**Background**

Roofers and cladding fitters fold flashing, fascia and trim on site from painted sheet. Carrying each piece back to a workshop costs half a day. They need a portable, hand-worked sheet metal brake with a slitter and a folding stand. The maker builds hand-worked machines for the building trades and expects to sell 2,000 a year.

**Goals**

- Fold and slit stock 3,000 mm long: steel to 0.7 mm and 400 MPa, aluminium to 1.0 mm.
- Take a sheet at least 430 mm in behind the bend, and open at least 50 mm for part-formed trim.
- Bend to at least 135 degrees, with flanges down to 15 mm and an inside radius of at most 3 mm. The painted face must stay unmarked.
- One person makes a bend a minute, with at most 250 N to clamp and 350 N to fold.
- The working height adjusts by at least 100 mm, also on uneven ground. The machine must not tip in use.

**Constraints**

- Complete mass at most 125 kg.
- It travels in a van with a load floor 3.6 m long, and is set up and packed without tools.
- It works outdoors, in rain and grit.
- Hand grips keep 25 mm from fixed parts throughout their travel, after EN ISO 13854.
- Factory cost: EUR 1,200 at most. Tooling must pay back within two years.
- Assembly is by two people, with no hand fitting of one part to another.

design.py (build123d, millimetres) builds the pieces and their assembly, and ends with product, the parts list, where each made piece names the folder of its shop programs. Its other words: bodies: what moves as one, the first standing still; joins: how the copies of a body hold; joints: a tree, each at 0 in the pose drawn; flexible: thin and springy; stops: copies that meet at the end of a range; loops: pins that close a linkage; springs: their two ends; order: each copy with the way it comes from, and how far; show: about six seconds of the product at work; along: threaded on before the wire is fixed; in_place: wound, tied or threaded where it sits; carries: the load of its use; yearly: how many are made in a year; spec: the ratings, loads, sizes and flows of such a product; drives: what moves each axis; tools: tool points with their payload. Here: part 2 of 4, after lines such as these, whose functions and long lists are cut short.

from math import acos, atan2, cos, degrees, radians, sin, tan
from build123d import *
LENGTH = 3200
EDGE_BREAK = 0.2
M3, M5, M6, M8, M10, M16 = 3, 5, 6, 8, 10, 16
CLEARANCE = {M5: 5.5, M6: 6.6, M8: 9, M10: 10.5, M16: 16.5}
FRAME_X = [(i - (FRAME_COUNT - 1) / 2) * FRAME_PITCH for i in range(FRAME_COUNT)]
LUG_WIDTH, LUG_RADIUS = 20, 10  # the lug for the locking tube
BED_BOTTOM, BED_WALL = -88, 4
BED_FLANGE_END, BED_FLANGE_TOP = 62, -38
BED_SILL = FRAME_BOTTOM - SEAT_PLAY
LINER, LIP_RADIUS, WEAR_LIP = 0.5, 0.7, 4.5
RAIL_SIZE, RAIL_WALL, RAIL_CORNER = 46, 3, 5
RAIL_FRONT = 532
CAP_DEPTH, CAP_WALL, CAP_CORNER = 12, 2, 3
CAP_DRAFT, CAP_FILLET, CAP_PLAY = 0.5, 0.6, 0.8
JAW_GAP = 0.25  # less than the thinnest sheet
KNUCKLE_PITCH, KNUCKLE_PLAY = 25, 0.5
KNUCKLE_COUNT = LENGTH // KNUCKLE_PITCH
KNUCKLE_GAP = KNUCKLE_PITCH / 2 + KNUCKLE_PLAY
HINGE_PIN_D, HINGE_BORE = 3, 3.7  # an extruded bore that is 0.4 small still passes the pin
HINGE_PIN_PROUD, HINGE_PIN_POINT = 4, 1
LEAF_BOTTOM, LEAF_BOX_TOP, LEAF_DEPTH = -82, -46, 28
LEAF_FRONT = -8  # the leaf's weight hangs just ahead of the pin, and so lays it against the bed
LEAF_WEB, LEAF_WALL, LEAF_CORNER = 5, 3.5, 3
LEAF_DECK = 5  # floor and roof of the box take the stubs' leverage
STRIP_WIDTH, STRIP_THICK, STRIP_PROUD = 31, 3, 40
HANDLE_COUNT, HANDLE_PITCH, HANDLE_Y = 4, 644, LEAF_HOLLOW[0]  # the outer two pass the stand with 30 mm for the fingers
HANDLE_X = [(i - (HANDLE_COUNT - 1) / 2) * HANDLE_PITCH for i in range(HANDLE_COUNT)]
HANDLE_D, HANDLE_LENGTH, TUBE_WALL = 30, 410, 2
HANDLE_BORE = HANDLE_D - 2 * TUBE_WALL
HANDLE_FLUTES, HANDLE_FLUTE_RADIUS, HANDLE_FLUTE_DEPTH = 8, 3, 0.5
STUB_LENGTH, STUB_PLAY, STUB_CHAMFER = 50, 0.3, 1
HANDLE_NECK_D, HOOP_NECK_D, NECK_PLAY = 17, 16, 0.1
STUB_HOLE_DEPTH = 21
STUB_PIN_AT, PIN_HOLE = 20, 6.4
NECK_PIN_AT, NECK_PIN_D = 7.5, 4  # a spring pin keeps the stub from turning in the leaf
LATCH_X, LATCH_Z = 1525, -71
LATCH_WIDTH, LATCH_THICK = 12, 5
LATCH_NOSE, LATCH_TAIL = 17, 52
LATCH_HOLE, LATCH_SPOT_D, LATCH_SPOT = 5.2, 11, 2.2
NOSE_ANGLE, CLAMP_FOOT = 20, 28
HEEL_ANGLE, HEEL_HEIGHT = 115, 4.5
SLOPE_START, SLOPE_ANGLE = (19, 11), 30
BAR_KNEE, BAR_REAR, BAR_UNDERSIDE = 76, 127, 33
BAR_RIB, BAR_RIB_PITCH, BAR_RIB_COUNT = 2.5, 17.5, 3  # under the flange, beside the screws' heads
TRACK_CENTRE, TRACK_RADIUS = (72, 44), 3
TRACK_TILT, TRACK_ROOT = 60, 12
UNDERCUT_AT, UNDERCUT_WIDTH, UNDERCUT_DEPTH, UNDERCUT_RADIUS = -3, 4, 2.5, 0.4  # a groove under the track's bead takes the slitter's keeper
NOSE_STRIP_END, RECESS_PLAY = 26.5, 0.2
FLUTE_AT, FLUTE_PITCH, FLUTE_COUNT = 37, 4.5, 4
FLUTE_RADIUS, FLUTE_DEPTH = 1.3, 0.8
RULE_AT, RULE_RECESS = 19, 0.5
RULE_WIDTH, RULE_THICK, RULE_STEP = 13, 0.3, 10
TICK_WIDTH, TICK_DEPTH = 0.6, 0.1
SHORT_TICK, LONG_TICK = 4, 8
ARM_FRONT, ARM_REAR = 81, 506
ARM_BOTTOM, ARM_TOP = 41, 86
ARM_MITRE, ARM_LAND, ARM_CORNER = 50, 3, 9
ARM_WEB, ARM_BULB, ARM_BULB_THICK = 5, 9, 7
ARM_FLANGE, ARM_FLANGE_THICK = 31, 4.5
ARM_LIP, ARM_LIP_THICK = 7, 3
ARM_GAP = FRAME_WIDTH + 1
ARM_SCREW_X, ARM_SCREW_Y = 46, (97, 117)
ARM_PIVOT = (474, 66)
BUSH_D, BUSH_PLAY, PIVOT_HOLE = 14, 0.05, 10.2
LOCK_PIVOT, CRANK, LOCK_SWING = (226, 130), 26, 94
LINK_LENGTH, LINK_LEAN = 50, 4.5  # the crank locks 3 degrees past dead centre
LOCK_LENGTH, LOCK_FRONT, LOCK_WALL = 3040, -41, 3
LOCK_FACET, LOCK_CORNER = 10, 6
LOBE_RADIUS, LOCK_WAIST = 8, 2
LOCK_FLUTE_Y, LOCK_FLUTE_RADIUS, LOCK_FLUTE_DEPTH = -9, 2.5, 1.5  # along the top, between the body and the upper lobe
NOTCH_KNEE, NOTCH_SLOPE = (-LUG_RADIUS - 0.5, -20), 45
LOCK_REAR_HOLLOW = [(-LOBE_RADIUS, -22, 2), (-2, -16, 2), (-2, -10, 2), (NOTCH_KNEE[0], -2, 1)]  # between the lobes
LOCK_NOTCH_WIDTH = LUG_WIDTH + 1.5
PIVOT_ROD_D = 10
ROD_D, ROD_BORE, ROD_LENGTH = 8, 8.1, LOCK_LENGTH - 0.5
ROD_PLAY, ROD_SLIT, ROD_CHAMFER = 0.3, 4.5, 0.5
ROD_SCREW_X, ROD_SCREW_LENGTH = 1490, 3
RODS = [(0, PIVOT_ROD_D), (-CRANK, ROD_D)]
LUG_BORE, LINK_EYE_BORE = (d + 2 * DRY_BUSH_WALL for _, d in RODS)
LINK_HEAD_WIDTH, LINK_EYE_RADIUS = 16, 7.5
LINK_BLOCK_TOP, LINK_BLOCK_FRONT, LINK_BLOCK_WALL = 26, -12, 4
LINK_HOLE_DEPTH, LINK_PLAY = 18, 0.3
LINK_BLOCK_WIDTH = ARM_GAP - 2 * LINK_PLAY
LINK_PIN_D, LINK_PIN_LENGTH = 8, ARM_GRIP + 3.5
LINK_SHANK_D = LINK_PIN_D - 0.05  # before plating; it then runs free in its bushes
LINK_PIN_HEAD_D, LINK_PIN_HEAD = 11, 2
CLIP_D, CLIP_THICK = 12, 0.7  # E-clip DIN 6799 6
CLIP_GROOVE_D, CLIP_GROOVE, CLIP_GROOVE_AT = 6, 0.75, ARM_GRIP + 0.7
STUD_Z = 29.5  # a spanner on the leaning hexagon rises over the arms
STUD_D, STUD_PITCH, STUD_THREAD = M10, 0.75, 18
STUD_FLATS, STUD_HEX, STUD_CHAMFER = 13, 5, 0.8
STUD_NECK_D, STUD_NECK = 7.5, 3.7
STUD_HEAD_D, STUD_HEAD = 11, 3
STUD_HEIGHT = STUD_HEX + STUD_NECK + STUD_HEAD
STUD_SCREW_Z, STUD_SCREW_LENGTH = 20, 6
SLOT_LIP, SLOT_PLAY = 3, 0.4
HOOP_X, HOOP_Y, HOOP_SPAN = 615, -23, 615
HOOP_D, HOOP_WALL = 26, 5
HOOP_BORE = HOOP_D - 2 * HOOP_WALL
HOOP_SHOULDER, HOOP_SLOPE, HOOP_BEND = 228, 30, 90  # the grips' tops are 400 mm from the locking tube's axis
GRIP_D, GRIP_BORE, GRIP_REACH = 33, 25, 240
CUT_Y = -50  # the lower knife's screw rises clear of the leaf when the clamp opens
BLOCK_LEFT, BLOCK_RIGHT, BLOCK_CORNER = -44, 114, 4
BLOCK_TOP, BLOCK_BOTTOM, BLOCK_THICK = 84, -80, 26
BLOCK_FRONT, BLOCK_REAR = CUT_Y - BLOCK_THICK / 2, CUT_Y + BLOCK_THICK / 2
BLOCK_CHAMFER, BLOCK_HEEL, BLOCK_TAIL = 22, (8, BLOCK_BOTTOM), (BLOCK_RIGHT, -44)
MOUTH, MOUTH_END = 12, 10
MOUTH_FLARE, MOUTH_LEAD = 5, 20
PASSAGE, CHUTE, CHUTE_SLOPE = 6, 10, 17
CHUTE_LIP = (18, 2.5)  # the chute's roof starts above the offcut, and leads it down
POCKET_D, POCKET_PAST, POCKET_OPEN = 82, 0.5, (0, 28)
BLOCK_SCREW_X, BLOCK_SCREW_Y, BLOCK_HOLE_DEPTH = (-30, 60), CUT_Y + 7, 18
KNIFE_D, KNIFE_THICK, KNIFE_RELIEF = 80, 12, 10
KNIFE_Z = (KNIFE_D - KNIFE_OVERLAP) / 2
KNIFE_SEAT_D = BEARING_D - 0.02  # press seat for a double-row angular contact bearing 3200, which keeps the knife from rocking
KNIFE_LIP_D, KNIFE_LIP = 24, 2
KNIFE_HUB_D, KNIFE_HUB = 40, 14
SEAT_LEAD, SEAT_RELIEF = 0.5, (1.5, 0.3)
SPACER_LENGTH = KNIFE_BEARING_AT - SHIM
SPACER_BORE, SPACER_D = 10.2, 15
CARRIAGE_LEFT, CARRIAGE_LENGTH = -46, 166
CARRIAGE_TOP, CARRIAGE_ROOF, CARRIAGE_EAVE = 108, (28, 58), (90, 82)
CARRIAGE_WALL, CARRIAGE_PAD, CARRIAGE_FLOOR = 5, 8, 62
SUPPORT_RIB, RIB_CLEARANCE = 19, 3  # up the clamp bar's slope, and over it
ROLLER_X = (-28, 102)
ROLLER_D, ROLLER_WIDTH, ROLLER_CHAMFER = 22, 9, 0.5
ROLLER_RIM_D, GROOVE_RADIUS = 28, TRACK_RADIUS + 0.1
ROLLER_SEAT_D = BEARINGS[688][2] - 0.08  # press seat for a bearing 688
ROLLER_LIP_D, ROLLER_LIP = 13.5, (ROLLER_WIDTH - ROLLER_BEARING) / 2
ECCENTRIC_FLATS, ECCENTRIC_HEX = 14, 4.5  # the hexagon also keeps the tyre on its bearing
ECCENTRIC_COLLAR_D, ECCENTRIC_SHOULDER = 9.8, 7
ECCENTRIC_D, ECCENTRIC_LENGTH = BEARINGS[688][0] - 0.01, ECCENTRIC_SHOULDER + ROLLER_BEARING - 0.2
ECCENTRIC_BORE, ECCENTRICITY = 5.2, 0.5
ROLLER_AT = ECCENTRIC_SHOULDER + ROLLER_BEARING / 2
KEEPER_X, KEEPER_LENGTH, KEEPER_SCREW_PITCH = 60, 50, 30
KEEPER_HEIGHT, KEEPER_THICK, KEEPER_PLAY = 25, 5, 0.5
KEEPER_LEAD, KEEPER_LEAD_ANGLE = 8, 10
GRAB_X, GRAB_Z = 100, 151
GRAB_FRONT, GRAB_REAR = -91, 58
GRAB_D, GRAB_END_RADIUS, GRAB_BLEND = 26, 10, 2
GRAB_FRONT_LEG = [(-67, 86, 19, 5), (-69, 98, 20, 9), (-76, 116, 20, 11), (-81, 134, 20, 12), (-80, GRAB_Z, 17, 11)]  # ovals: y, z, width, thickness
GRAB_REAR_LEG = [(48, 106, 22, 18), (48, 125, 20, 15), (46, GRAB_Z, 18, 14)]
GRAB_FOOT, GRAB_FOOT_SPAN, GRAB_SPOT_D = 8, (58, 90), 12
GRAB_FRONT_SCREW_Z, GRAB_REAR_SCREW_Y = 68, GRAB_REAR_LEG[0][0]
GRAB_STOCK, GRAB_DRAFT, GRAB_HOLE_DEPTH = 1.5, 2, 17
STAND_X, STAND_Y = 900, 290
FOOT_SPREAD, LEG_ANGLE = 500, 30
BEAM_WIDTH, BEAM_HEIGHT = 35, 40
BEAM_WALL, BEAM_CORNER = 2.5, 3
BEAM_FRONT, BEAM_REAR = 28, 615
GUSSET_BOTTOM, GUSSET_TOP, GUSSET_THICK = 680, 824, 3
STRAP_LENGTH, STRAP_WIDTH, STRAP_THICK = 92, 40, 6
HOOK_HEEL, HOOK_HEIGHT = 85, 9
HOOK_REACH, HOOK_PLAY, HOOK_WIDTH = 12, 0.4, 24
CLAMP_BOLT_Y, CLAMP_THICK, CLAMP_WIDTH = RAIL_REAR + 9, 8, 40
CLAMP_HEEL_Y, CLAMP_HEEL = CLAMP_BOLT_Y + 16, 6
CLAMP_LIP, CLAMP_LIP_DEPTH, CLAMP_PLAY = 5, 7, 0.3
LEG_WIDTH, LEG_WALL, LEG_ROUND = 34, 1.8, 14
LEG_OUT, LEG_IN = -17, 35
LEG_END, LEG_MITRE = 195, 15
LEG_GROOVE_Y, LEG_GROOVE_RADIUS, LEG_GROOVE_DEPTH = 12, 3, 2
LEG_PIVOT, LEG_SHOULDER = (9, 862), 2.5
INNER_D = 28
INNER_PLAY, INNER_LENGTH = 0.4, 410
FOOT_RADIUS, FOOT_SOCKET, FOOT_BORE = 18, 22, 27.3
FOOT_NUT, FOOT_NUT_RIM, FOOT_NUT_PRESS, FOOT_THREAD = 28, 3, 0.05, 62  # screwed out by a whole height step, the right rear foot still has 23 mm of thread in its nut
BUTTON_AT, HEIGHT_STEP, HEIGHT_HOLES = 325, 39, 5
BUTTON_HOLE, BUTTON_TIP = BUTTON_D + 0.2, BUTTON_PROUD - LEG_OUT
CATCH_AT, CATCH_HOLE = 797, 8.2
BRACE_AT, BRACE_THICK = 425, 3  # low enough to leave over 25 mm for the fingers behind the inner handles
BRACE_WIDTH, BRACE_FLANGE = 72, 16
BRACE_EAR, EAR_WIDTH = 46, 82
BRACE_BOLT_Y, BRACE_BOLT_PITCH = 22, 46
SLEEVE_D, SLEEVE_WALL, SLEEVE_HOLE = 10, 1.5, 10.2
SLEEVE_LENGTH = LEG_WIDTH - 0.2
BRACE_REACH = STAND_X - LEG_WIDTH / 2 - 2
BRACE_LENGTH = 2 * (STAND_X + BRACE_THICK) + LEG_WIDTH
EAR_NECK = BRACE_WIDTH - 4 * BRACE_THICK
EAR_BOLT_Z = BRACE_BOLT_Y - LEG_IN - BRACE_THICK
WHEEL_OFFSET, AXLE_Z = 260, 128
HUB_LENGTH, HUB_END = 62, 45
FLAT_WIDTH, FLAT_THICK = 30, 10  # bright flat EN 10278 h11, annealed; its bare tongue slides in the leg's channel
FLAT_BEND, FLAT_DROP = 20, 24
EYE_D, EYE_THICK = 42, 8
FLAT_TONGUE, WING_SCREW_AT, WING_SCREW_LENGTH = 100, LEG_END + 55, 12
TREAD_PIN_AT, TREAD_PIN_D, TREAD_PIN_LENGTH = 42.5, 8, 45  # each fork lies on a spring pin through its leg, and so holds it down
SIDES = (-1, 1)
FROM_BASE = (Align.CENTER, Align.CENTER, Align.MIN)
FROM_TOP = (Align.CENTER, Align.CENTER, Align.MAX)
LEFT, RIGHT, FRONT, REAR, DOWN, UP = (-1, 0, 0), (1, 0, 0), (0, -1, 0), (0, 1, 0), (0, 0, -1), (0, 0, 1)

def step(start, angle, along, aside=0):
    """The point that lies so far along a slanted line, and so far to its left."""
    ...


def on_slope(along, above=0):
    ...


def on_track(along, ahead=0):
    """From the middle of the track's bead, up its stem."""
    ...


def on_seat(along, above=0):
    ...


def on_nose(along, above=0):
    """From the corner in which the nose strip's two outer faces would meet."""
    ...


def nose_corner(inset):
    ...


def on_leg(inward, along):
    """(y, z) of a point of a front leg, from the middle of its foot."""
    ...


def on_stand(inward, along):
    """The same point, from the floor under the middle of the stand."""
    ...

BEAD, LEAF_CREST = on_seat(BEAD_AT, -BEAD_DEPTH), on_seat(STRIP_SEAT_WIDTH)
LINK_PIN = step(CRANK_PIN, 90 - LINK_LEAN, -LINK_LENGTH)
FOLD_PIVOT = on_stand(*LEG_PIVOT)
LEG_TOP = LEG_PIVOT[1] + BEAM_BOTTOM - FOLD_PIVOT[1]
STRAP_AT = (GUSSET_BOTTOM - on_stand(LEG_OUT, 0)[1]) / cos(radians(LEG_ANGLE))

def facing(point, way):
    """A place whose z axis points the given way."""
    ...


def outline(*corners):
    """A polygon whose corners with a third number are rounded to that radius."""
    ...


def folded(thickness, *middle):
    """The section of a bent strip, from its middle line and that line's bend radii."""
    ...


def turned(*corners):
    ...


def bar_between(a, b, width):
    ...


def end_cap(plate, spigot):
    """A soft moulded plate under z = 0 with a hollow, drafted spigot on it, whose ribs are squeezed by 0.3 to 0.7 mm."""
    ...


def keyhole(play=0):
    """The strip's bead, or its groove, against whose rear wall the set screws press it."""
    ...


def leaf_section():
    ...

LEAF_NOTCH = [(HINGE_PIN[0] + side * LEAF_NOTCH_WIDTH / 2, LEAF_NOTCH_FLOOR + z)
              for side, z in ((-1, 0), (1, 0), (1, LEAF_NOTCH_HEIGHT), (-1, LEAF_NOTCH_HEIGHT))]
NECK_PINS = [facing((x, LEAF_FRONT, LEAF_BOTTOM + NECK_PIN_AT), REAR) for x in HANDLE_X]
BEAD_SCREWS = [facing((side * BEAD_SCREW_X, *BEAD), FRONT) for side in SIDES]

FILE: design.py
def make_leaf():
    """The bending beam; its knuckles lie between those of the bed."""
    with BuildPart() as leaf:
        extrude(Plane.YZ * leaf_section(), LENGTH / 2, both=True)
        notch = extrude(Plane.YZ * outline(*LEAF_NOTCH), KNUCKLE_GAP / 2, both=True, mode=Mode.PRIVATE)
        with GridLocations(KNUCKLE_PITCH, 0, KNUCKLE_COUNT, 1):
            add(notch, mode=Mode.SUBTRACT)
        with Locations(*[(x, HANDLE_Y, LEAF_BOTTOM) for x in HANDLE_X]):
            Hole(HANDLE_NECK_D / 2, LEAF_DECK + 1)
        with Locations(*[(x, HANDLE_Y, LEAF_BOX_TOP) for x in HANDLE_X]):
            Hole(CLEARANCE[M8] / 2, LEAF_DECK + 1)
        with Locations(*NECK_PINS):
            Hole(NECK_PIN_D / 2, LEAF_DEPTH)
        with Locations(*BEAD_SCREWS):
            Cylinder(M3 / 2, BEAD[0] - LEAF_CREST[0], align=FROM_BASE, mode=Mode.SUBTRACT)
        with Locations(*[facing((side * LATCH_X, LEAF_FRONT, LATCH_Z), REAR) for side in SIDES]):
            Cylinder(LATCH_HOLE / 2, LEAF_DEPTH, align=FROM_BASE, mode=Mode.SUBTRACT)
            Cylinder(LATCH_SPOT_D / 2, LATCH_SPOT, align=FROM_BASE, mode=Mode.SUBTRACT)
    return leaf.part


def make_leaf_cap():
    height = LEAF_BOX_TOP - LEAF_BOTTOM
    spigot = RectangleRounded(LEAF_DEPTH - LEAF_WEB - LEAF_WALL - CAP_PLAY, height - 2 * LEAF_DECK - CAP_PLAY, CAP_CORNER)
    return end_cap(RectangleRounded(LEAF_DEPTH - LEAF_WEB + LEAF_WALL - 1, height - 1, LEAF_CORNER), spigot)


def strip_section():
    with BuildSketch() as section:
        add(outline(on_seat(0), (*on_seat(0, STRIP_THICK), 0.5), (*on_seat(STRIP_WIDTH, STRIP_THICK), 1.4), (*on_seat(STRIP_WIDTH), 1.4)))
        add(keyhole())
    return section.sketch


def make_contact_strip():
    """The soft face that meets the sheet, so that its paint stays whole."""
    with BuildPart() as strip:
        extrude(Plane.YZ * strip_section(), LENGTH / 2 + STRIP_PROUD, both=True)
    return strip.part


def rod(d, length, lead=ROD_CHAMFER):
    with BuildPart() as bar:
        Cylinder(d / 2, length)
        chamfer(bar.edges().filter_by(GeomType.CIRCLE), lead)
    return bar.part


def make_hinge_pin():
    return rod(HINGE_PIN_D, LENGTH + 2 * HINGE_PIN_PROUD, HINGE_PIN_POINT)


def sleeve(bore, d, length):
    with BuildPart() as ring:
        Cylinder(d / 2, length, align=FROM_BASE)
        Hole(bore / 2)
    return ring.part


def stub(bore, neck_d, neck):
    """The spigot for a handle: its root on z = 0, its tapped neck down in the hollow profile."""
    with BuildPart() as spigot:
        Cylinder((bore - STUB_PLAY) / 2, STUB_LENGTH, align=FROM_BASE)
        Cylinder((neck_d - NECK_PLAY) / 2, neck, align=FROM_TOP)
        rims = spigot.edges().filter_by(GeomType.CIRCLE).sort_by(Axis.Z)
        chamfer([rims[0], rims[-1]], STUB_CHAMFER)
        with Locations((0, 0, -neck)):
            Cylinder(M8 / 2, STUB_HOLE_DEPTH, align=FROM_BASE, mode=Mode.SUBTRACT)
        with Locations(facing((0, 0, STUB_PIN_AT), RIGHT)):
            Hole(PIN_HOLE / 2)
    return spigot.part


HANDLE_NECK = LEAF_BOX_TOP - LEAF_BOTTOM - LEAF_DECK
HOOP_NECK = CRANK + 2 * LOBE_RADIUS - LOCK_WALL


def make_handle_stub():
    with BuildPart() as spigot:
        add(stub(HANDLE_BORE, HANDLE_NECK_D, HANDLE_NECK))
        with Locations(facing((0, 0, -NECK_PIN_AT), REAR)):
            Hole(NECK_PIN_D / 2)
    return spigot.part


def handle_section():
    """A tube with shallow flutes for the hand."""
    with BuildSketch() as section:
        Circle(HANDLE_D / 2)
        Circle(HANDLE_BORE / 2, mode=Mode.SUBTRACT)
        with PolarLocations(HANDLE_D / 2 + HANDLE_FLUTE_RADIUS - HANDLE_FLUTE_DEPTH, HANDLE_FLUTES, 180 / HANDLE_FLUTES):
            Circle(HANDLE_FLUTE_RADIUS, mode=Mode.SUBTRACT)
    return section.sketch


def make_bending_handle():
    with BuildPart() as handle:
        extrude(handle_section(), HANDLE_LENGTH)
        with Locations(facing((0, 0, STUB_PIN_AT), RIGHT)):
            Hole(PIN_HOLE / 2)
    return handle.part


def make_leaf_latch():
    """Its screw is set on a wave washer with thread locker, and turns with it."""
    with BuildPart() as latch:
        with BuildSketch():
            with Locations(((LATCH_TAIL - LATCH_NOSE) / 2, 0)):
                SlotOverall(LATCH_TAIL + LATCH_NOSE, LATCH_WIDTH)
            Circle(M5 / 2, mode=Mode.SUBTRACT)
        extrude(amount=LATCH_THICK)
    return latch.part


# ---------------------------------------------------------------- clamp

def clamp_heel(inset):
    return CLAMP_FOOT - inset / tan(radians((180 - HEEL_ANGLE) / 2)), JAW_GAP + inset


def clamp_bar_section():
    heel = clamp_heel(LINER)
    low, high, ledge = RULE_AT - RECESS_PLAY, RULE_AT + RULE_WIDTH + RECESS_PLAY, NOSE_STRIP_END + RECESS_PLAY
    crest = on_slope((ARM_BOTTOM - SLOPE_START[1]) / sin(radians(SLOPE_ANGLE)))
    foot = [nose_corner(LINER), (*heel, 1), (*step(heel, HEEL_ANGLE, HEEL_HEIGHT), 0.5)]
    flange = [(BAR_KNEE, BAR_UNDERSIDE, 12), (BAR_REAR, BAR_UNDERSIDE, 1), (BAR_REAR, ARM_BOTTOM, 1), crest]
    rule_recess = [on_slope(high), on_slope(high, -RULE_RECESS), on_slope(low, -RULE_RECESS), on_slope(low)]
    undercut = [on_track(UNDERCUT_AT, TRACK_RADIUS + side * UNDERCUT_DEPTH) for side in SIDES]
    with BuildSketch() as section:
        add(outline(*foot, *flange, *rule_recess, SLOPE_START, on_nose(ledge, RECESS_PLAY), on_nose(ledge, -LINER)))
        with Locations(TRACK_CENTRE):
            Circle(TRACK_RADIUS)
        add(bar_between(TRACK_CENTRE, on_track(-TRACK_ROOT), 2 * TRACK_RADIUS))
        add(bar_between(*undercut, UNDERCUT_WIDTH), mode=Mode.SUBTRACT)
        fillet(section.vertices(Select.LAST), UNDERCUT_RADIUS)
        with Locations(*[on_slope(FLUTE_AT + i * FLUTE_PITCH, FLUTE_RADIUS - FLUTE_DEPTH) for i in range(FLUTE_COUNT)]):
            Circle(FLUTE_RADIUS, mode=Mode.SUBTRACT)
        with Locations((sum(ARM_SCREW_Y) / 2, BAR_UNDERSIDE)), GridLocations(BAR_RIB_PITCH, 0, BAR_RIB_COUNT, 1):
            SlotOverall(2 * BAR_RIB, BAR_RIB, rotation=90)
    return section.sketch


ARM_SCREWS = [(x + side * ARM_SCREW_X, y) for x in FRAME_X for side in SIDES for y in ARM_SCREW_Y]


def make_clamp_bar():
    """The upper jaw, with the slitter's track on its back."""
    with BuildPart() as bar:
        extrude(Plane.YZ * clamp_bar_section(), LENGTH / 2, both=True)
        with Locations(*[(x, y, ARM_BOTTOM) for x, y in ARM_SCREWS]):
            Hole(CLEARANCE[M6] / 2)
    return bar.part


def nose_strip_line():
    half = LINER / 2
    heel = clamp_heel(half)
    return [on_nose(NOSE_STRIP_END, -half), nose_corner(half), (*heel, 1 + half), step(heel, HEEL_ANGLE, HEEL_HEIGHT - LINER - RECESS_PLAY)]


def make_nose_strip():
    """The stainless edge round which the sheet is bent."""
    with BuildPart() as strip:
        extrude(Plane.YZ * folded(LINER, *nose_strip_line()), LENGTH / 2, both=True)
    return strip.part


def make_rule():
    """A steel tape with a tick every 10 mm and a long one every 50."""
    edge = []
    for i in range(1, LENGTH // RULE_STEP):
        x, height = i * RULE_STEP - LENGTH / 2, SHORT_TICK if i % 5 else LONG_TICK
        edge += [(x - TICK_WIDTH / 2, 0), (x - TICK_WIDTH / 2, height), (x + TICK_WIDTH / 2, height), (x + TICK_WIDTH / 2, 0)]
    face = outline((-LENGTH / 2, 0), *edge, (LENGTH / 2, 0), (LENGTH / 2, RULE_WIDTH), (-LENGTH / 2, RULE_WIDTH))
    with BuildPart() as rule:
        Box(LENGTH, RULE_WIDTH, RULE_THICK - TICK_DEPTH, align=(Align.CENTER, Align.MIN, Align.MIN))
        extrude(Pos(0, 0, RULE_THICK - TICK_DEPTH) * face, TICK_DEPTH)
    return rule.part


def arm_section():
    """A lipped angle with a bulb, as (x, z) from the middle of its frame."""
    inner, outer, edge = ARM_GAP / 2, ARM_GAP / 2 + ARM_WEB, ARM_GAP / 2 + ARM_FLANGE
    deck, lip, gutter, bulb = ARM_BOTTOM + ARM_FLANGE_THICK, ARM_BOTTOM + ARM_LIP, edge - ARM_LIP_THICK, outer + ARM_BULB
    return outline((inner, ARM_BOTTOM, 0.5), (edge, ARM_BOTTOM, 3), (edge, lip, 1.2), (gutter, lip, 1.2), (gutter, deck, 1), (outer, deck, 1),
                   (outer, ARM_TOP - ARM_BULB_THICK - 1, 2), (bulb, ARM_TOP - ARM_BULB_THICK, 2), (bulb, ARM_TOP, 2.5), (inner, ARM_TOP, 2.5))


def make_right_arm():
    mitre = (ARM_TOP - ARM_BOTTOM - ARM_LAND) * tan(radians(ARM_MITRE))
    side = outline((ARM_FRONT, ARM_BOTTOM), (ARM_REAR, ARM_BOTTOM), (ARM_REAR, ARM_TOP - ARM_CORNER), (ARM_REAR - ARM_CORNER, ARM_TOP),
                   (ARM_FRONT + mitre, ARM_TOP), (ARM_FRONT, ARM_BOTTOM + ARM_LAND))
    with BuildPart() as arm:
        extrude(Plane.XZ * arm_section(), -ARM_REAR)
        extrude(Plane.YZ * side, ARM_GAP + ARM_FLANGE, mode=Mode.INTERSECT)
        with Locations(facing((0, *ARM_PIVOT), RIGHT)):
            Hole(PIVOT_HOLE / 2)
        with Locations(facing((0, *LINK_PIN), RIGHT)):
            Hole(ROD_BORE / 2)
        with Locations(*[(ARM_SCREW_X, y, ARM_BOTTOM) for y in ARM_SCREW_Y]):
            Hole(CLEARANCE[M6] / 2)
    return arm.part


def make_left_arm():
    with BuildPart() as arm:
        add(mirror(make_right_arm(), Plane.YZ, mode=Mode.PRIVATE))
    return arm.part


def make_pivot_bush():
    return sleeve(PIVOT_HOLE, BUSH_D - BUSH_PLAY, ARM_GAP)


# ---------------------------------------------------------------- toggle lock

LOCK_BOTTOM = -CRANK - LOBE_RADIUS
NOTCH_TOE = step(NOTCH_KNEE, 180 + NOTCH_SLOPE, CRANK)
LOCK_NOTCH = [(NOTCH_KNEE[0], LUG_RADIUS), NOTCH_KNEE, NOTCH_TOE, (LUG_RADIUS, NOTCH_TOE[1]), (LUG_RADIUS, LUG_RADIUS)]


def lock_front(wall=0):
    """The tube's three front facets from the top down, so far inside its outline."""
    front, low, high = LOCK_FRONT + wall, LOCK_BOTTOM + wall, LOBE_RADIUS - wall
    facet, radius = LOCK_FACET - wall * (1 - tan(radians(45 / 2))), LOCK_CORNER - wall
    return [(front + facet, high, radius), (front, high - facet, radius), (front, low + facet, radius), (front + facet, low, radius)]


def lock_outside():
    """The locking tube's outline: a lobe for each rod, and a waist between them."""
    r = LOBE_RADIUS
    waist = [(r, r - 1 - CRANK, 2), (LOCK_WAIST, r + 2 - CRANK, 2), (LOCK_WAIST, -r - 2, 2), (r, 1 - r, 2)]
    return outline(*lock_front(), (r, LOCK_BOTTOM, r), *waist, (r, r, r))


def lock_inside(inset=0):
    """The main hollow; it stays closed at the notches, and so carries the torque."""
    wall = LOCK_WALL + inset
    low, high = LOCK_BOTTOM + wall, LOBE_RADIUS - wall
    rear, knee = NOTCH_KNEE[0] - wall, NOTCH_KNEE[1] + wall * tan(radians(NOTCH_SLOPE / 2))
    back = [(rear - (knee - low) / tan(radians(NOTCH_SLOPE)), low), (rear, knee), (rear, high)]
    return outline(*lock_front(wall), *[(*corner, CAP_CORNER) for corner in back])


def lock_section():
    web, floor = NOTCH_KNEE[0], LOCK_BOTTOM + LOCK_WALL
    toe = web - (NOTCH_KNEE[1] - floor) / tan(radians(NOTCH_SLOPE))
    with BuildSketch() as section:
        add(lock_outside())
        add(lock_inside(), mode=Mode.SUBTRACT)
        add(outline((toe, floor, 1), (-LOBE_RADIUS, floor, 1), *LOCK_REAR_HOLLOW, NOTCH_KNEE), mode=Mode.SUBTRACT)
        with Locations((LOCK_FLUTE_Y, LOBE_RADIUS + LOCK_FLUTE_RADIUS - LOCK_FLUTE_DEPTH)):
            Circle(LOCK_FLUTE_RADIUS, mode=Mode.SUBTRACT)
        for z, d in RODS:
            with Locations((0, z)):
                Circle((d + ROD_PLAY) / 2, mode=Mode.SUBTRACT)
        with Locations((0, -CRANK)):  # the upper lobe is closed, as the horns pry on it
            Rectangle(2 * LOBE_RADIUS, ROD_SLIT, align=(Align.MIN, Align.CENTER), mode=Mode.SUBTRACT)
    return section.sketch


HOOP_LEG_X = [side * HOOP_X + leg * HOOP_SPAN / 2 for side in SIDES for leg in SIDES]
ROD_SCREWS = [facing((ROD_SCREW_X, 0, 0), UP), facing((ROD_SCREW_X, 0, -CRANK), DOWN)]  # set screws keep the rods in


def make_locking_tube():
    """The crank of all eight toggles, notched at each frame for its lug and link."""
    with BuildPart() as tube:
        extrude(Plane.YZ * lock_section(), LOCK_LENGTH / 2, both=True)
        notch = extrude(Plane.YZ * outline(*LOCK_NOTCH), LOCK_NOTCH_WIDTH / 2, both=True, mode=Mode.PRIVATE)
        with Locations(*[(x, 0) for x in FRAME_X]):
            add(notch, mode=Mode.SUBTRACT)
        with Locations(*[(x, HOOP_Y, LOBE_RADIUS) for x in HOOP_LEG_X]):
            Cylinder(HOOP_NECK_D / 2, HOOP_NECK, align=FROM_TOP, mode=Mode.SUBTRACT)
            Hole(CLEARANCE[M8] / 2, HOOP_NECK + LOCK_WALL)
        with Locations(*ROD_SCREWS):
            Cylinder(M3 / 2, LOBE_RADIUS, align=FROM_BASE, mode=Mode.SUBTRACT)
    return tube.part


def make_left_tube_cap():
    return end_cap(lock_outside(), lock_inside(CAP_PLAY / 2))


def make_right_tube_cap():
    with BuildPart() as cap:
        add(mirror(make_left_tube_cap(), Plane.XY, mode=Mode.PRIVATE))
    return cap.part


def make_pivot_rod():
    return rod(PIVOT_ROD_D, ROD_LENGTH)


def make_lock_rod():
    return rod(ROD_D, ROD_LENGTH)


def link_head_section():
    """An eye for the lower rod, and under it a T-slot on whose roof the stud's head bears."""
    roof, half, eye = STUD_Z + STUD_HEIGHT, LINK_HEAD_WIDTH / 2, LINK_EYE_RADIUS
    depth = STUD_HEAD + SLOT_PLAY + SLOT_LIP
    side = [(half, roof - depth, 1), (half, roof + SLOT_LIP, 2), (eye, LINK_LENGTH - 1, 2), (eye, LINK_LENGTH + eye, eye - 0.5)]
    with BuildSketch() as section:
        add(outline(*side, *[(-y, *rest) for y, *rest in side[::-1]]))
        with Locations((0, roof)):
            Rectangle(STUD_NECK_D + SLOT_PLAY, depth, align=(Align.CENTER, Align.MAX), mode=Mode.SUBTRACT)
            Rectangle(STUD_HEAD_D + SLOT_PLAY, STUD_HEAD + SLOT_PLAY, align=(Align.CENTER, Align.MAX), mode=Mode.SUBTRACT)
    return section.sketch


def make_link_head():
    with BuildPart() as head:
        extrude(Plane.YZ * link_head_section(), LUG_WIDTH / 2, both=True)
        with Locations(facing((0, 0, LINK_LENGTH), RIGHT)):
            Hole(LINK_EYE_BORE / 2)
    return head.part


def link_block_section():
    eye = LINK_PIN_D / 2 + LINK_BLOCK_WALL
    return outline((LINK_BLOCK_FRONT, -eye, 7), (eye, -eye, 7), (eye, LINK_BLOCK_TOP, 2), (LINK_BLOCK_FRONT, LINK_BLOCK_TOP, 2))


STUD_SCREW = facing((0, 0, STUD_SCREW_Z), FRONT)


def make_link_block():
    with BuildPart() as block:
        extrude(Plane.YZ * link_block_section(), LINK_BLOCK_WIDTH / 2, both=True)
        with Locations(facing((0, 0, 0), RIGHT)):
            Hole(LINK_EYE_BORE / 2)
        with Locations((0, 0, LINK_BLOCK_TOP)):
            Cylinder(STUD_D / 2, LINK_HOLE_DEPTH, align=FROM_TOP, mode=Mode.SUBTRACT)
        with Locations(STUD_SCREW):
            Cylinder(M5 / 2, -LINK_BLOCK_FRONT, align=FROM_BASE, mode=Mode.SUBTRACT)
    return block.part


def make_link_pin():
    """Along -z from its head, with a groove for the clip."""
    with BuildPart() as pin:
        Cylinder(LINK_PIN_HEAD_D / 2, LINK_PIN_HEAD, align=FROM_BASE)
        Cylinder(LINK_SHANK_D / 2, LINK_PIN_LENGTH, align=FROM_TOP)
        rims = pin.edges().filter_by(GeomType.CIRCLE).sort_by(Axis.Z)
        chamfer([rims[0], rims[-1]], ROD_CHAMFER)
        add(Pos(0, 0, -CLIP_GROOVE_AT - CLIP_GROOVE) * sleeve(CLIP_GROOVE_D, CLIP_D, CLIP_GROOVE), mode=Mode.SUBTRACT)
    return pin.part


def make_link_stud():
    """It sets the grip at its frame, 1.4 mm at the nose a turn; a brass-tipped set screw in the block's front locks its thread."""
    with BuildPart() as stud:
        with BuildSketch():
            RegularPolygon(STUD_FLATS / 2, 6, major_radius=False)
        extrude(amount=STUD_HEX)
        Cylinder(STUD_D / 2, STUD_THREAD, align=FROM_TOP)
        chamfer(stud.edges().filter_by(GeomType.CIRCLE).sort_by(Axis.Z)[0], STUD_CHAMFER)
        Cylinder(STUD_NECK_D / 2, STUD_HEIGHT, align=FROM_BASE)
        with Locations((0, 0, STUD_HEIGHT)):
            Cylinder(STUD_HEAD_D / 2, STUD_HEAD, align=FROM_TOP)
    return stud.part


HOOP_APEX = (0, HOOP_SHOULDER + HOOP_SPAN / 2 * tan(radians(HOOP_SLOPE)))


def bent_tube(points, d, bore):
    with BuildPart() as tube:
        with BuildLine(Plane.XZ) as path:
            FilletPolyline(*points, radius=HOOP_BEND)
        line = path.wire()
        with BuildSketch(Plane(line @ 0, z_dir=line % 0)):
            Circle(d / 2)
            Circle(bore / 2, mode=Mode.SUBTRACT)
        sweep(path=line)
    return tube.part


def make_hoop():
    """The lever of the locking tube; laid back past the point of balance, the two outweigh the clamp and keep it open on its stops."""
    x = HOOP_SPAN / 2
    with BuildPart() as hoop:
        add(bent_tube([(-x, 0), (-x, HOOP_SHOULDER), HOOP_APEX, (x, HOOP_SHOULDER), (x, 0)], HOOP_D, HOOP_BORE))
        with Locations(facing((0, 0, STUB_PIN_AT), RIGHT)):
            Hole(PIN_HOLE / 2)
    return hoop.part


def make_hoop_stub():
    return stub(HOOP_BORE, HOOP_NECK_D, HOOP_NECK)


def make_hoop_grip():
    return bent_tube([step(HOOP_APEX, 180 + HOOP_SLOPE, GRIP_REACH), HOOP_APEX, step(HOOP_APEX, -HOOP_SLOPE, GRIP_REACH)], GRIP_D, GRIP_BORE)


# ---------------------------------------------------------------- slitter

AXLE_AT = TRACK_RADIUS + ROLLER_D / 2
TRACK_MOUNT = on_track(AXLE_AT, ROLLER_AT)


def carriage_section():
    """A hollow with a lip over the knife block, a rib for the support rollers, and a leaning rear wall and eave for the track rollers."""
    lip, belly, rib = BLOCK_TOP + CARRIAGE_WALL, ROLLER_D + RIB_CLEARANCE, SUPPORT_RIB + CARRIAGE_PAD
    y, z = CARRIAGE_EAVE

    def on_rear(along, inside=0):
        return step(TRACK_MOUNT, TRACK_TILT, along, inside)

    front = [(BLOCK_FRONT, BLOCK_TOP, 0.5), (BLOCK_REAR, BLOCK_TOP), (BLOCK_REAR, CARRIAGE_FLOOR, 1), (-2, CARRIAGE_FLOOR, 14), (*on_slope(-3, belly), 4)]
    support = [(*on_slope(*corner), 1) for corner in ((SUPPORT_RIB, belly), (SUPPORT_RIB, RIB_CLEARANCE), (rib, RIB_CLEARANCE), (rib, belly))]
    rear = [(*on_slope(40, belly), 4), (*on_rear(-9), 2), (*on_rear(21), 3), (y, z - 3, 1), (y, z + 1, 2)]
    roof = [(CARRIAGE_ROOF[1], CARRIAGE_TOP, 3), (CARRIAGE_ROOF[0], CARRIAGE_TOP, 10), (BLOCK_REAR + 2, lip, 10), (BLOCK_FRONT, lip, 1)]
    wall, floor, slope, ceiling = BLOCK_REAR + CARRIAGE_WALL, CARRIAGE_FLOOR + CARRIAGE_WALL, belly + CARRIAGE_WALL, CARRIAGE_TOP - CARRIAGE_PAD
    hollow = [(wall, floor, 2), (2, floor, 18), (*on_slope(5, slope), 2), (*on_slope(41, slope), 8), (*on_rear(-7.5, CARRIAGE_PAD), 2),
              (*on_rear(26, CARRIAGE_PAD), 2), (CARRIAGE_ROOF[1] + 1, ceiling, 2), (CARRIAGE_ROOF[0] - 7, ceiling, 10), (wall, BLOCK_TOP + 0.5, 2)]
    with BuildSketch() as section:
        add(outline(*front, *support, *rear, *roof))
        add(outline(*hollow), mode=Mode.SUBTRACT)
    return section.sketch


DOWN_SLOPE = (0, *step((0, 0), SLOPE_ANGLE, -1))
REAR_WALL = facing((0, *TRACK_MOUNT), (0, *step((0, 0), TRACK_TILT, 0, -1)))
TRACK_AXLES = [REAR_WALL * Pos(x, 0, 0) for x in ROLLER_X]
SUPPORT_AXLES = [facing((x, *on_slope(SUPPORT_RIB, ROLLER_D / 2)), DOWN_SLOPE) for x in ROLLER_X]
KEEPER_SEAT = REAR_WALL * Pos(KEEPER_X, 0, 0)
KEEPER_SCREWS = [KEEPER_SEAT * Pos(side * KEEPER_SCREW_PITCH / 2, 0, 0) for side in SIDES]
GRAB_FOOT_SCREW = facing((GRAB_X, BLOCK_FRONT, GRAB_FRONT_SCREW_Z), FRONT)
GRAB_LEG_SCREW = facing((GRAB_X, GRAB_REAR_SCREW_Y, CARRIAGE_TOP - CARRIAGE_PAD), DOWN)
KNIFE_SEATS = [facing((0, CUT_Y + POCKET_PAST, KNIFE_Z), FRONT), facing((0, CUT_Y - POCKET_PAST, -KNIFE_Z), REAR)]


def make_carriage():
    with BuildPart() as carriage:
        extrude(Plane.YZ.offset(CARRIAGE_LEFT) * carriage_section(), CARRIAGE_LENGTH)
        with Locations(*TRACK_AXLES, *SUPPORT_AXLES, *KEEPER_SCREWS):
            Cylinder(M5 / 2, CARRIAGE_PAD + 1, align=FROM_TOP, mode=Mode.SUBTRACT)
        with Locations(GRAB_LEG_SCREW):
            Hole(CLEARANCE[M6] / 2)
            Cylinder(GRAB_SPOT_D / 2, CARRIAGE_TOP, align=FROM_BASE, mode=Mode.SUBTRACT)  # the screw and its key pass through the floor
        with Locations(*[(x, BLOCK_SCREW_Y, BLOCK_TOP) for x in BLOCK_SCREW_X]):
            Hole(CLEARANCE[M6] / 2)
    return carriage.part


def block_outline():
    """The block's face, as (x, z), with the flared mouth that takes the sheet."""
    half, flare_end = MOUTH / 2, BLOCK_LEFT + MOUTH_LEAD
    mouth = [(BLOCK_LEFT, half + MOUTH_FLARE, 3), (flare_end, half), (flare_end, -half), (BLOCK_LEFT, -half - MOUTH_FLARE, 3)]
    chin = [(BLOCK_LEFT, BLOCK_BOTTOM + BLOCK_CHAMFER), (BLOCK_LEFT + BLOCK_CHAMFER, BLOCK_BOTTOM), BLOCK_HEEL, BLOCK_TAIL]
    with BuildSketch() as face:
        add(outline((BLOCK_LEFT, BLOCK_TOP, 1), *mouth, *[(*corner, BLOCK_CORNER) for corner in chin], (BLOCK_RIGHT, BLOCK_TOP, 1)))
        with Locations(((BLOCK_LEFT + MOUTH_END) / 2, 0)):
            SlotCenterToCenter(MOUTH_END - BLOCK_LEFT, MOUTH, mode=Mode.SUBTRACT)
    return face.sketch


STRAIGHT_PASSAGE = [(0, 0), (BLOCK_RIGHT + PASSAGE, 0)]
SLOPING_PASSAGE = [step(CHUTE_LIP, -CHUTE_SLOPE, along, -CHUTE / 2) for along in (-CHUTE, BLOCK_RIGHT)]


def make_knife_block():
    """The sheet that stays runs through the straight passage behind, the offcut down the chute in front."""
    front_floor, rear_floor = (Plane.XZ.offset(side * POCKET_PAST - CUT_Y) for side in SIDES)
    passages = bar_between(*SLOPING_PASSAGE, CHUTE), bar_between(*STRAIGHT_PASSAGE, PASSAGE)
    with BuildPart() as block:
        extrude(Plane.XZ.offset(-BLOCK_REAR) * block_outline(), BLOCK_THICK)
        for floor, side, passage, opening in zip((front_floor, rear_floor), (1, -1), passages, POCKET_OPEN):
            with BuildSketch(floor):
                add(passage)
                with Locations((0, side * KNIFE_Z)):
                    Circle(POCKET_D / 2)
                    Rectangle(POCKET_D, POCKET_D, align=(Align.MAX, Align.CENTER))
                with Locations((opening, side * BLOCK_TOP)):
                    Rectangle(POCKET_D, POCKET_D, align=(Align.MAX, Align.CENTER))
            extrude(amount=BLOCK_THICK, dir=(0, -side, 0), mode=Mode.SUBTRACT)
        with Locations(*KNIFE_SEATS):
            Hole(M10 / 2)
        with Locations(*[(x, BLOCK_SCREW_Y, BLOCK_TOP) for x in BLOCK_SCREW_X], GRAB_FOOT_SCREW):
            Cylinder(M6 / 2, BLOCK_HOLE_DEPTH, align=FROM_TOP, mode=Mode.SUBTRACT)
    return block.part


def make_knife():
    """The cutting face lies on z = 0; the rim is bevelled back from the edge, and the bearing's seat ends in a relief for the wheel."""
    r, seat, (relief, sunk) = KNIFE_D / 2, KNIFE_SEAT_D / 2, SEAT_RELIEF
    rim = [(r, 0), (r - KNIFE_THICK * tan(radians(KNIFE_RELIEF)), KNIFE_THICK)]
    hub = [(KNIFE_HUB_D / 2 + KNIFE_HUB - KNIFE_THICK, KNIFE_THICK), (KNIFE_HUB_D / 2, KNIFE_HUB)]
    lead_in = [(seat + SEAT_LEAD, KNIFE_HUB), (seat, KNIFE_HUB - SEAT_LEAD)]
    undercut = [(seat, KNIFE_LIP + relief), (seat + sunk, KNIFE_LIP + relief), (seat + sunk, KNIFE_LIP)]
    section = outline((KNIFE_LIP_D / 2, 0), *rim, *hub, *lead_in, *undercut, (KNIFE_LIP_D / 2, KNIFE_LIP))
    with BuildPart() as knife:
        revolve(Plane.XZ * section, Axis.Z)
    return knife.part

def make_knife_spacer():
    return sleeve(SPACER_BORE, SPACER_D, SPACER_LENGTH)


def make_roller_eccentric():
    """Turned on its screw with a spanner, it moves its roller up to the track; it is drawn in the middle of its throw."""
    with BuildPart() as eccentric:
        with BuildSketch():
            RegularPolygon(ECCENTRIC_FLATS / 2, 6, major_radius=False)
        extrude(amount=ECCENTRIC_HEX)
        Cylinder(ECCENTRIC_COLLAR_D / 2, ECCENTRIC_SHOULDER, align=FROM_BASE)
        Cylinder(ECCENTRIC_D / 2, ECCENTRIC_LENGTH, align=FROM_BASE)
        chamfer(eccentric.edges().filter_by(GeomType.CIRCLE).sort_by(Axis.Z)[-1], EDGE_BREAK)
        with Locations((-ECCENTRICITY, 0)):
            Hole(ECCENTRIC_BORE / 2)
    return eccentric.part


def roller(d):
    """A tyre with a seat for its bearing, which is pressed in against a lip."""
    with BuildPart() as tyre:
        Cylinder(d / 2, ROLLER_WIDTH)
        with Locations((0, 0, ROLLER_WIDTH / 2)):
            CounterBoreHole(ROLLER_LIP_D / 2, ROLLER_SEAT_D / 2, ROLLER_WIDTH - ROLLER_LIP)
        back, *_, front = tyre.edges().filter_by(GeomType.CIRCLE).group_by(Axis.Z)
        chamfer([*front, back.sort_by(SortBy.RADIUS)[-1]], ROLLER_CHAMFER)
    return tyre.part


def make_plain_roller():
    return roller(ROLLER_D)


def make_track_roller():
    with BuildPart() as tyre:
        add(roller(ROLLER_RIM_D))
        Torus(ROLLER_D / 2 + GROOVE_RADIUS, GROOVE_RADIUS, mode=Mode.SUBTRACT)
    return tyre.part


KEEPER_END = AXLE_AT - UNDERCUT_AT + UNDERCUT_WIDTH / 2 - KEEPER_PLAY
KEEPER_TOE, KEEPER_REACH = UNDERCUT_WIDTH - 2 * KEEPER_PLAY, ROLLER_AT - TRACK_RADIUS + UNDERCUT_DEPTH - KEEPER_PLAY


def make_keeper():
    """The push on the handle would lift the trailing end: this toe holds it down under the track's bead, and so rises with the clamp bar."""
    land = (KEEPER_LENGTH / 2 - KEEPER_LEAD, KEEPER_END - KEEPER_TOE)
    toe = [land, (KEEPER_LENGTH / 2, land[1] + KEEPER_LEAD * tan(radians(KEEPER_LEAD_ANGLE))), (KEEPER_LENGTH / 2, KEEPER_END)]
    with BuildPart() as keeper:
        with Locations((0, KEEPER_END)):
            Box(KEEPER_LENGTH, KEEPER_HEIGHT, KEEPER_THICK, align=(Align.CENTER, Align.MAX, Align.MIN))
        extrude(outline(*toe, *[(-x, y) for x, y in toe[::-1]]), KEEPER_REACH)
        with GridLocations(KEEPER_SCREW_PITCH, 0, 2, 1):
            Hole(CLEARANCE[M5] / 2)
    return keeper.part


def oval(y, z, width, thickness):
    with BuildSketch(Plane((y, z, 0), x_dir=UP, z_dir=REAR)) as section:
        Ellipse(width / 2, thickness / 2)
    return section.sketch.face()


def slitter_handle_casting():
    """A round grip on two oval legs, parted in its middle plane and with stock on both seats; z lies along the brake."""
    (low, high), front, rear, r = GRAB_FOOT_SPAN, BLOCK_FRONT - GRAB_FOOT, BLOCK_FRONT + GRAB_STOCK, GRAB_D / 2
    grip = turned((0, GRAB_FRONT), (r, GRAB_FRONT, GRAB_END_RADIUS), (r, GRAB_REAR, GRAB_END_RADIUS), (0, GRAB_REAR))
    with BuildPart() as handle:
        extrude(outline((front, low, 3), (rear, low, 3), (rear, high, 3), (front, high, 3)), r, taper=GRAB_DRAFT)
        fillet(handle.edges().group_by(Axis.Z)[-1], GRAB_BLEND)
        mirror(about=Plane.XY)
        loft([oval(*row) for row in GRAB_FRONT_LEG])
        with BuildPart():
            loft([oval(*row) for row in GRAB_REAR_LEG])
            for side in SIDES:
                split(bisect_by=Plane((*GRAB_REAR_LEG[0][:2], 0), z_dir=(0, *step((0, 0), side * GRAB_DRAFT, 1))))
        add(facing((0, GRAB_Z, 0), RIGHT) * grip)
        fillet(handle.edges(Select.NEW), GRAB_BLEND)
    return handle.part


def make_slitter_handle():
    with BuildPart() as handle:
        add(slitter_handle_casting())
        with Locations((BLOCK_FRONT, CARRIAGE_TOP)):
            Box(2 * CARRIAGE_TOP, CARRIAGE_TOP, 2 * GRAB_D, align=(Align.MIN, Align.MAX, Align.CENTER), mode=Mode.SUBTRACT)
        with Locations(facing((BLOCK_FRONT - GRAB_FOOT + GRAB_STOCK, GRAB_FRONT_SCREW_Z, 0), (-1, 0, 0))):
            Hole(CLEARANCE[M6] / 2, GRAB_FOOT)
            Cylinder(GRAB_SPOT_D / 2, 2 * GRAB_STOCK, align=FROM_BASE, mode=Mode.SUBTRACT)
        with Locations(facing((GRAB_REAR_SCREW_Y, CARRIAGE_TOP, 0), (0, -1, 0))):
            Hole(M6 / 2, GRAB_HOLE_DEPTH)
    return handle.part


# ---------------------------------------------------------------- stand

def make_stand_beam():
    with BuildPart() as beam:
        with BuildSketch(Plane.XZ.offset(-BEAM_REAR)):
            RectangleRounded(BEAM_WIDTH, BEAM_HEIGHT, BEAM_CORNER)
            RectangleRounded(BEAM_WIDTH - 2 * BEAM_WALL, BEAM_HEIGHT - 2 * BEAM_WALL, BEAM_CORNER - BEAM_WALL, mode=Mode.SUBTRACT)
        extrude(amount=BEAM_REAR - BEAM_FRONT)
        with Locations((0, CLAMP_BOLT_Y)):
            Hole(CLEARANCE[M8] / 2)
    return beam.part


# Each leg's pull pin goes through one hole when the leg is spread, and through another when it is folded
CATCH_HOLES = [(side * y, z) for y, z in (on_stand(0, CATCH_AT), (FOLD_PIVOT[0] - LEG_PIVOT[0], FOLD_PIVOT[1] - LEG_PIVOT[1] + CATCH_AT)) for side in SIDES]


def gusset_outline():
    low = on_stand(LEG_OUT, STRAP_AT)[0]
    high = low + (GUSSET_TOP - GUSSET_BOTTOM) * tan(radians(LEG_ANGLE))
    return outline((low, GUSSET_BOTTOM, 2), (-low, GUSSET_BOTTOM, 2), (-high, GUSSET_TOP, 5), (high, GUSSET_TOP, 5))


def make_gusset():
    with BuildPart() as gusset:
        extrude(gusset_outline(), GUSSET_THICK)
        with Locations(FOLD_PIVOT, (-FOLD_PIVOT[0], FOLD_PIVOT[1])):
            Hole(CLEARANCE[M10] / 2)
        with Locations(*CATCH_HOLES):
            Hole(CATCH_HOLE / 2)
    return gusset.part


def make_stop_strap():
    """Welded across the edges of the gussets; the spread leg bears on it."""
    with BuildPart() as strap:
        Box(STRAP_WIDTH, STRAP_THICK, STRAP_LENGTH, align=(Align.CENTER, Align.MAX, Align.MIN))
    return strap.part


def bed_hook_section():
    toe, under = BED_FLANGE_END - HOOK_REACH, BED_SILL - BED_BOTTOM + HOOK_PLAY
    lead_in = [(toe, under + 2, 0.5), (toe + 4, under)]
    return outline((BED_FLANGE_END, 0), (HOOK_HEEL, 0, 0.5), (HOOK_HEEL, HOOK_HEIGHT, 2), (toe, HOOK_HEIGHT, 2), *lead_in, (BED_FLANGE_END, under))


def make_bed_hook():
    """The bed's lower flange slides under it as the brake is laid on the stand."""
    with BuildPart() as hook:
        extrude(Plane.YZ * bed_hook_section(), HOOK_WIDTH / 2, both=True)
    return hook.part


def rail_clamp_section():
    top, toe, heel = RAIL_SIZE + CLAMP_THICK, RAIL_SIZE - CLAMP_LIP_DEPTH, CLAMP_HEEL_Y - CLAMP_HEEL
    front, lip = RAIL_FRONT - CLAMP_LIP, RAIL_FRONT - CLAMP_PLAY
    return outline((heel, 0, 1), (CLAMP_HEEL_Y, 0, 1), (CLAMP_HEEL_Y, top, 5), (front, top, 4), (front, toe, 1), (lip, toe, 2),
                   (lip, RAIL_SIZE, 1), (heel, RAIL_SIZE, 3))


def make_rail_clamp():
    """It rocks on its heel, and a wing nut draws it down on the rear rail."""
    with BuildPart() as clamp:
        extrude(Plane.YZ * rail_clamp_section(), CLAMP_WIDTH / 2, both=True)
        with Locations((0, CLAMP_BOLT_Y)):
            Hole(CLEARANCE[M8] / 2)
    return clamp.part


def leg_section():
    """A round channel for the inner leg, and a flat one whose shoulders guide the wheel bracket; a groove runs between them on each side."""
    half = LEG_WIDTH / 2
    side, back = half - LEG_WALL, LEG_IN - LEG_WALL
    neck, shoulder = side - LEG_SHOULDER, back - FLAT_THICK - INNER_PLAY
    hollow = [(6, 16.5, 8), (neck, 11.5, 0.5), (neck, shoulder, 0.5), (side, shoulder, 0.4), (side, back, 0.2)]
    with BuildSketch() as section:
        add(outline((-half, LEG_OUT, LEG_ROUND), (half, LEG_OUT, LEG_ROUND), (half, LEG_IN, BRACE_THICK), (-half, LEG_IN, BRACE_THICK)))
        Circle((INNER_D + INNER_PLAY) / 2, mode=Mode.SUBTRACT)
        add(outline(*hollow, *[(-x, *rest) for x, *rest in hollow[::-1]]), mode=Mode.SUBTRACT)
        with Locations((0, LEG_GROOVE_Y)), GridLocations(LEG_WIDTH + 2 * (LEG_GROOVE_RADIUS - LEG_GROOVE_DEPTH), 0, 2, 1):
            Circle(LEG_GROOVE_RADIUS, mode=Mode.SUBTRACT)
    return section.sketch


BRACE_BOLTS = [BRACE_AT + side * BRACE_BOLT_PITCH / 2 for side in SIDES]


def make_outer_leg():
    with BuildPart() as leg:
        extrude(Plane.XY.offset(LEG_END) * leg_section(), LEG_TOP - LEG_END + 1)
        split(bisect_by=Plane((0, LEG_IN, LEG_TOP), z_dir=(0, -sin(radians(LEG_MITRE)), cos(radians(LEG_MITRE)))), keep=Keep.BOTTOM)
        with Locations(facing((0, *LEG_PIVOT), RIGHT)):
            Hole(PIVOT_HOLE / 2)
        with Locations(facing((0, 0, CATCH_AT), RIGHT)):
            Hole(CATCH_HOLE / 2)
        with Locations(*[facing((0, BRACE_BOLT_Y, z), RIGHT) for z in BRACE_BOLTS]):
            Hole(SLEEVE_HOLE / 2)
        with Locations(facing((0, LEG_OUT, BUTTON_AT), FRONT)):
            with GridLocations(0, HEIGHT_STEP, 1, HEIGHT_HOLES):
                Hole(BUTTON_HOLE / 2, 3 * TUBE_WALL)
        with Locations(facing((0, LEG_IN, WING_SCREW_AT), REAR)):
            Hole(CLEARANCE[M6] / 2, 2 * LEG_WALL)
    return leg.part


def make_inner_leg():
    with BuildPart() as leg:
        Cylinder(INNER_D / 2, INNER_LENGTH, align=FROM_BASE)
        Hole(INNER_D / 2 - TUBE_WALL)
        with Locations(facing((0, -INNER_D / 2, BUTTON_AT), FRONT)):
            Hole(BUTTON_HOLE / 2, 3 * TUBE_WALL)
        with Locations(facing((0, 0, TREAD_PIN_AT), FRONT)):
            Hole(TREAD_PIN_D / 2)
    return leg.part


def make_short_inner_leg():
    """Its end is cut back for the rim of the screw foot's nut."""
    with BuildPart() as leg:
        add(make_inner_leg())
        Cylinder(INNER_D, FOOT_SOCKET + FOOT_NUT_RIM, align=FROM_BASE, mode=Mode.SUBTRACT)
    return leg.part


def make_foot_nut():
    """It is pressed into the short inner leg up to its rim."""
    with BuildPart() as nut:
        Cylinder(INNER_D / 2, FOOT_NUT_RIM, align=FROM_BASE)
        Cylinder((INNER_D + FOOT_NUT_PRESS) / 2 - TUBE_WALL, FOOT_NUT, align=FROM_BASE)
        Hole(M16 / 2)
    return nut.part


def make_foot_screw():
    """A peg for the rubber foot, under a thread; it is drawn screwed in."""
    with BuildPart() as screw:
        Cylinder(INNER_D / 2, FOOT_SOCKET, align=FROM_TOP)
        Cylinder(M16 / 2, FOOT_THREAD, align=FROM_BASE)
        chamfer(screw.edges().filter_by(GeomType.CIRCLE).sort_by(Axis.Z)[-1], STUD_CHAMFER)
    return screw.part


def channel_line(width, depth, t):
    """The middle line of a folded channel: the outside of its web on v = 0, its flanges toward -v."""
    u = (width - t) / 2
    return [(-u, -depth), (-u, -t / 2, 1.5 * t), (u, -t / 2, 1.5 * t), (u, -depth)]


def channel(width, depth, t):
    return folded(t, *channel_line(width, depth, t))


def make_brace():
    """A shallow channel between the legs, with an ear folded round each; the outside of its web lies on z = 0."""
    t = BRACE_THICK
    with BuildPart() as brace:
        extrude(Plane.YZ * channel(BRACE_WIDTH, BRACE_FLANGE, t), BRACE_REACH, both=True)
        with BuildPart():
            extrude(Plane.XZ * channel(BRACE_LENGTH, BRACE_EAR, t), EAR_WIDTH / 2, both=True)
            Box(2 * (BRACE_REACH + 2 * t), EAR_WIDTH, 2 * t, mode=Mode.SUBTRACT)
            Box(2 * STAND_X, EAR_NECK, t, align=FROM_TOP)
        with Locations(*[facing((0, side * BRACE_BOLT_PITCH / 2, EAR_BOLT_Z), RIGHT) for side in SIDES]):
            Hole(CLEARANCE[M6] / 2)
    return brace.part


def make_brace_sleeve():
    """It takes a brace bolt's pull across the hollow leg, once the leg's walls are nipped."""
    return sleeve(SLEEVE_D - 2 * SLEEVE_WALL, SLEEVE_D, SLEEVE_LENGTH)


INWARD = (0, *on_leg(1, 0))


def wheel_bracket_line():
    """The flat's middle line, from the end of its tongue to the axle's eye."""
    top, low = on_stand(LEG_IN - LEG_WALL - FLAT_THICK / 2, LEG_END + FLAT_TONGUE), AXLE_Z - FLAT_DROP
    return [top, (top[0] - (top[1] - low) * tan(radians(LEG_ANGLE)), low, FLAT_BEND), (-WHEEL_OFFSET - HUB_END - EYE_THICK, low)]
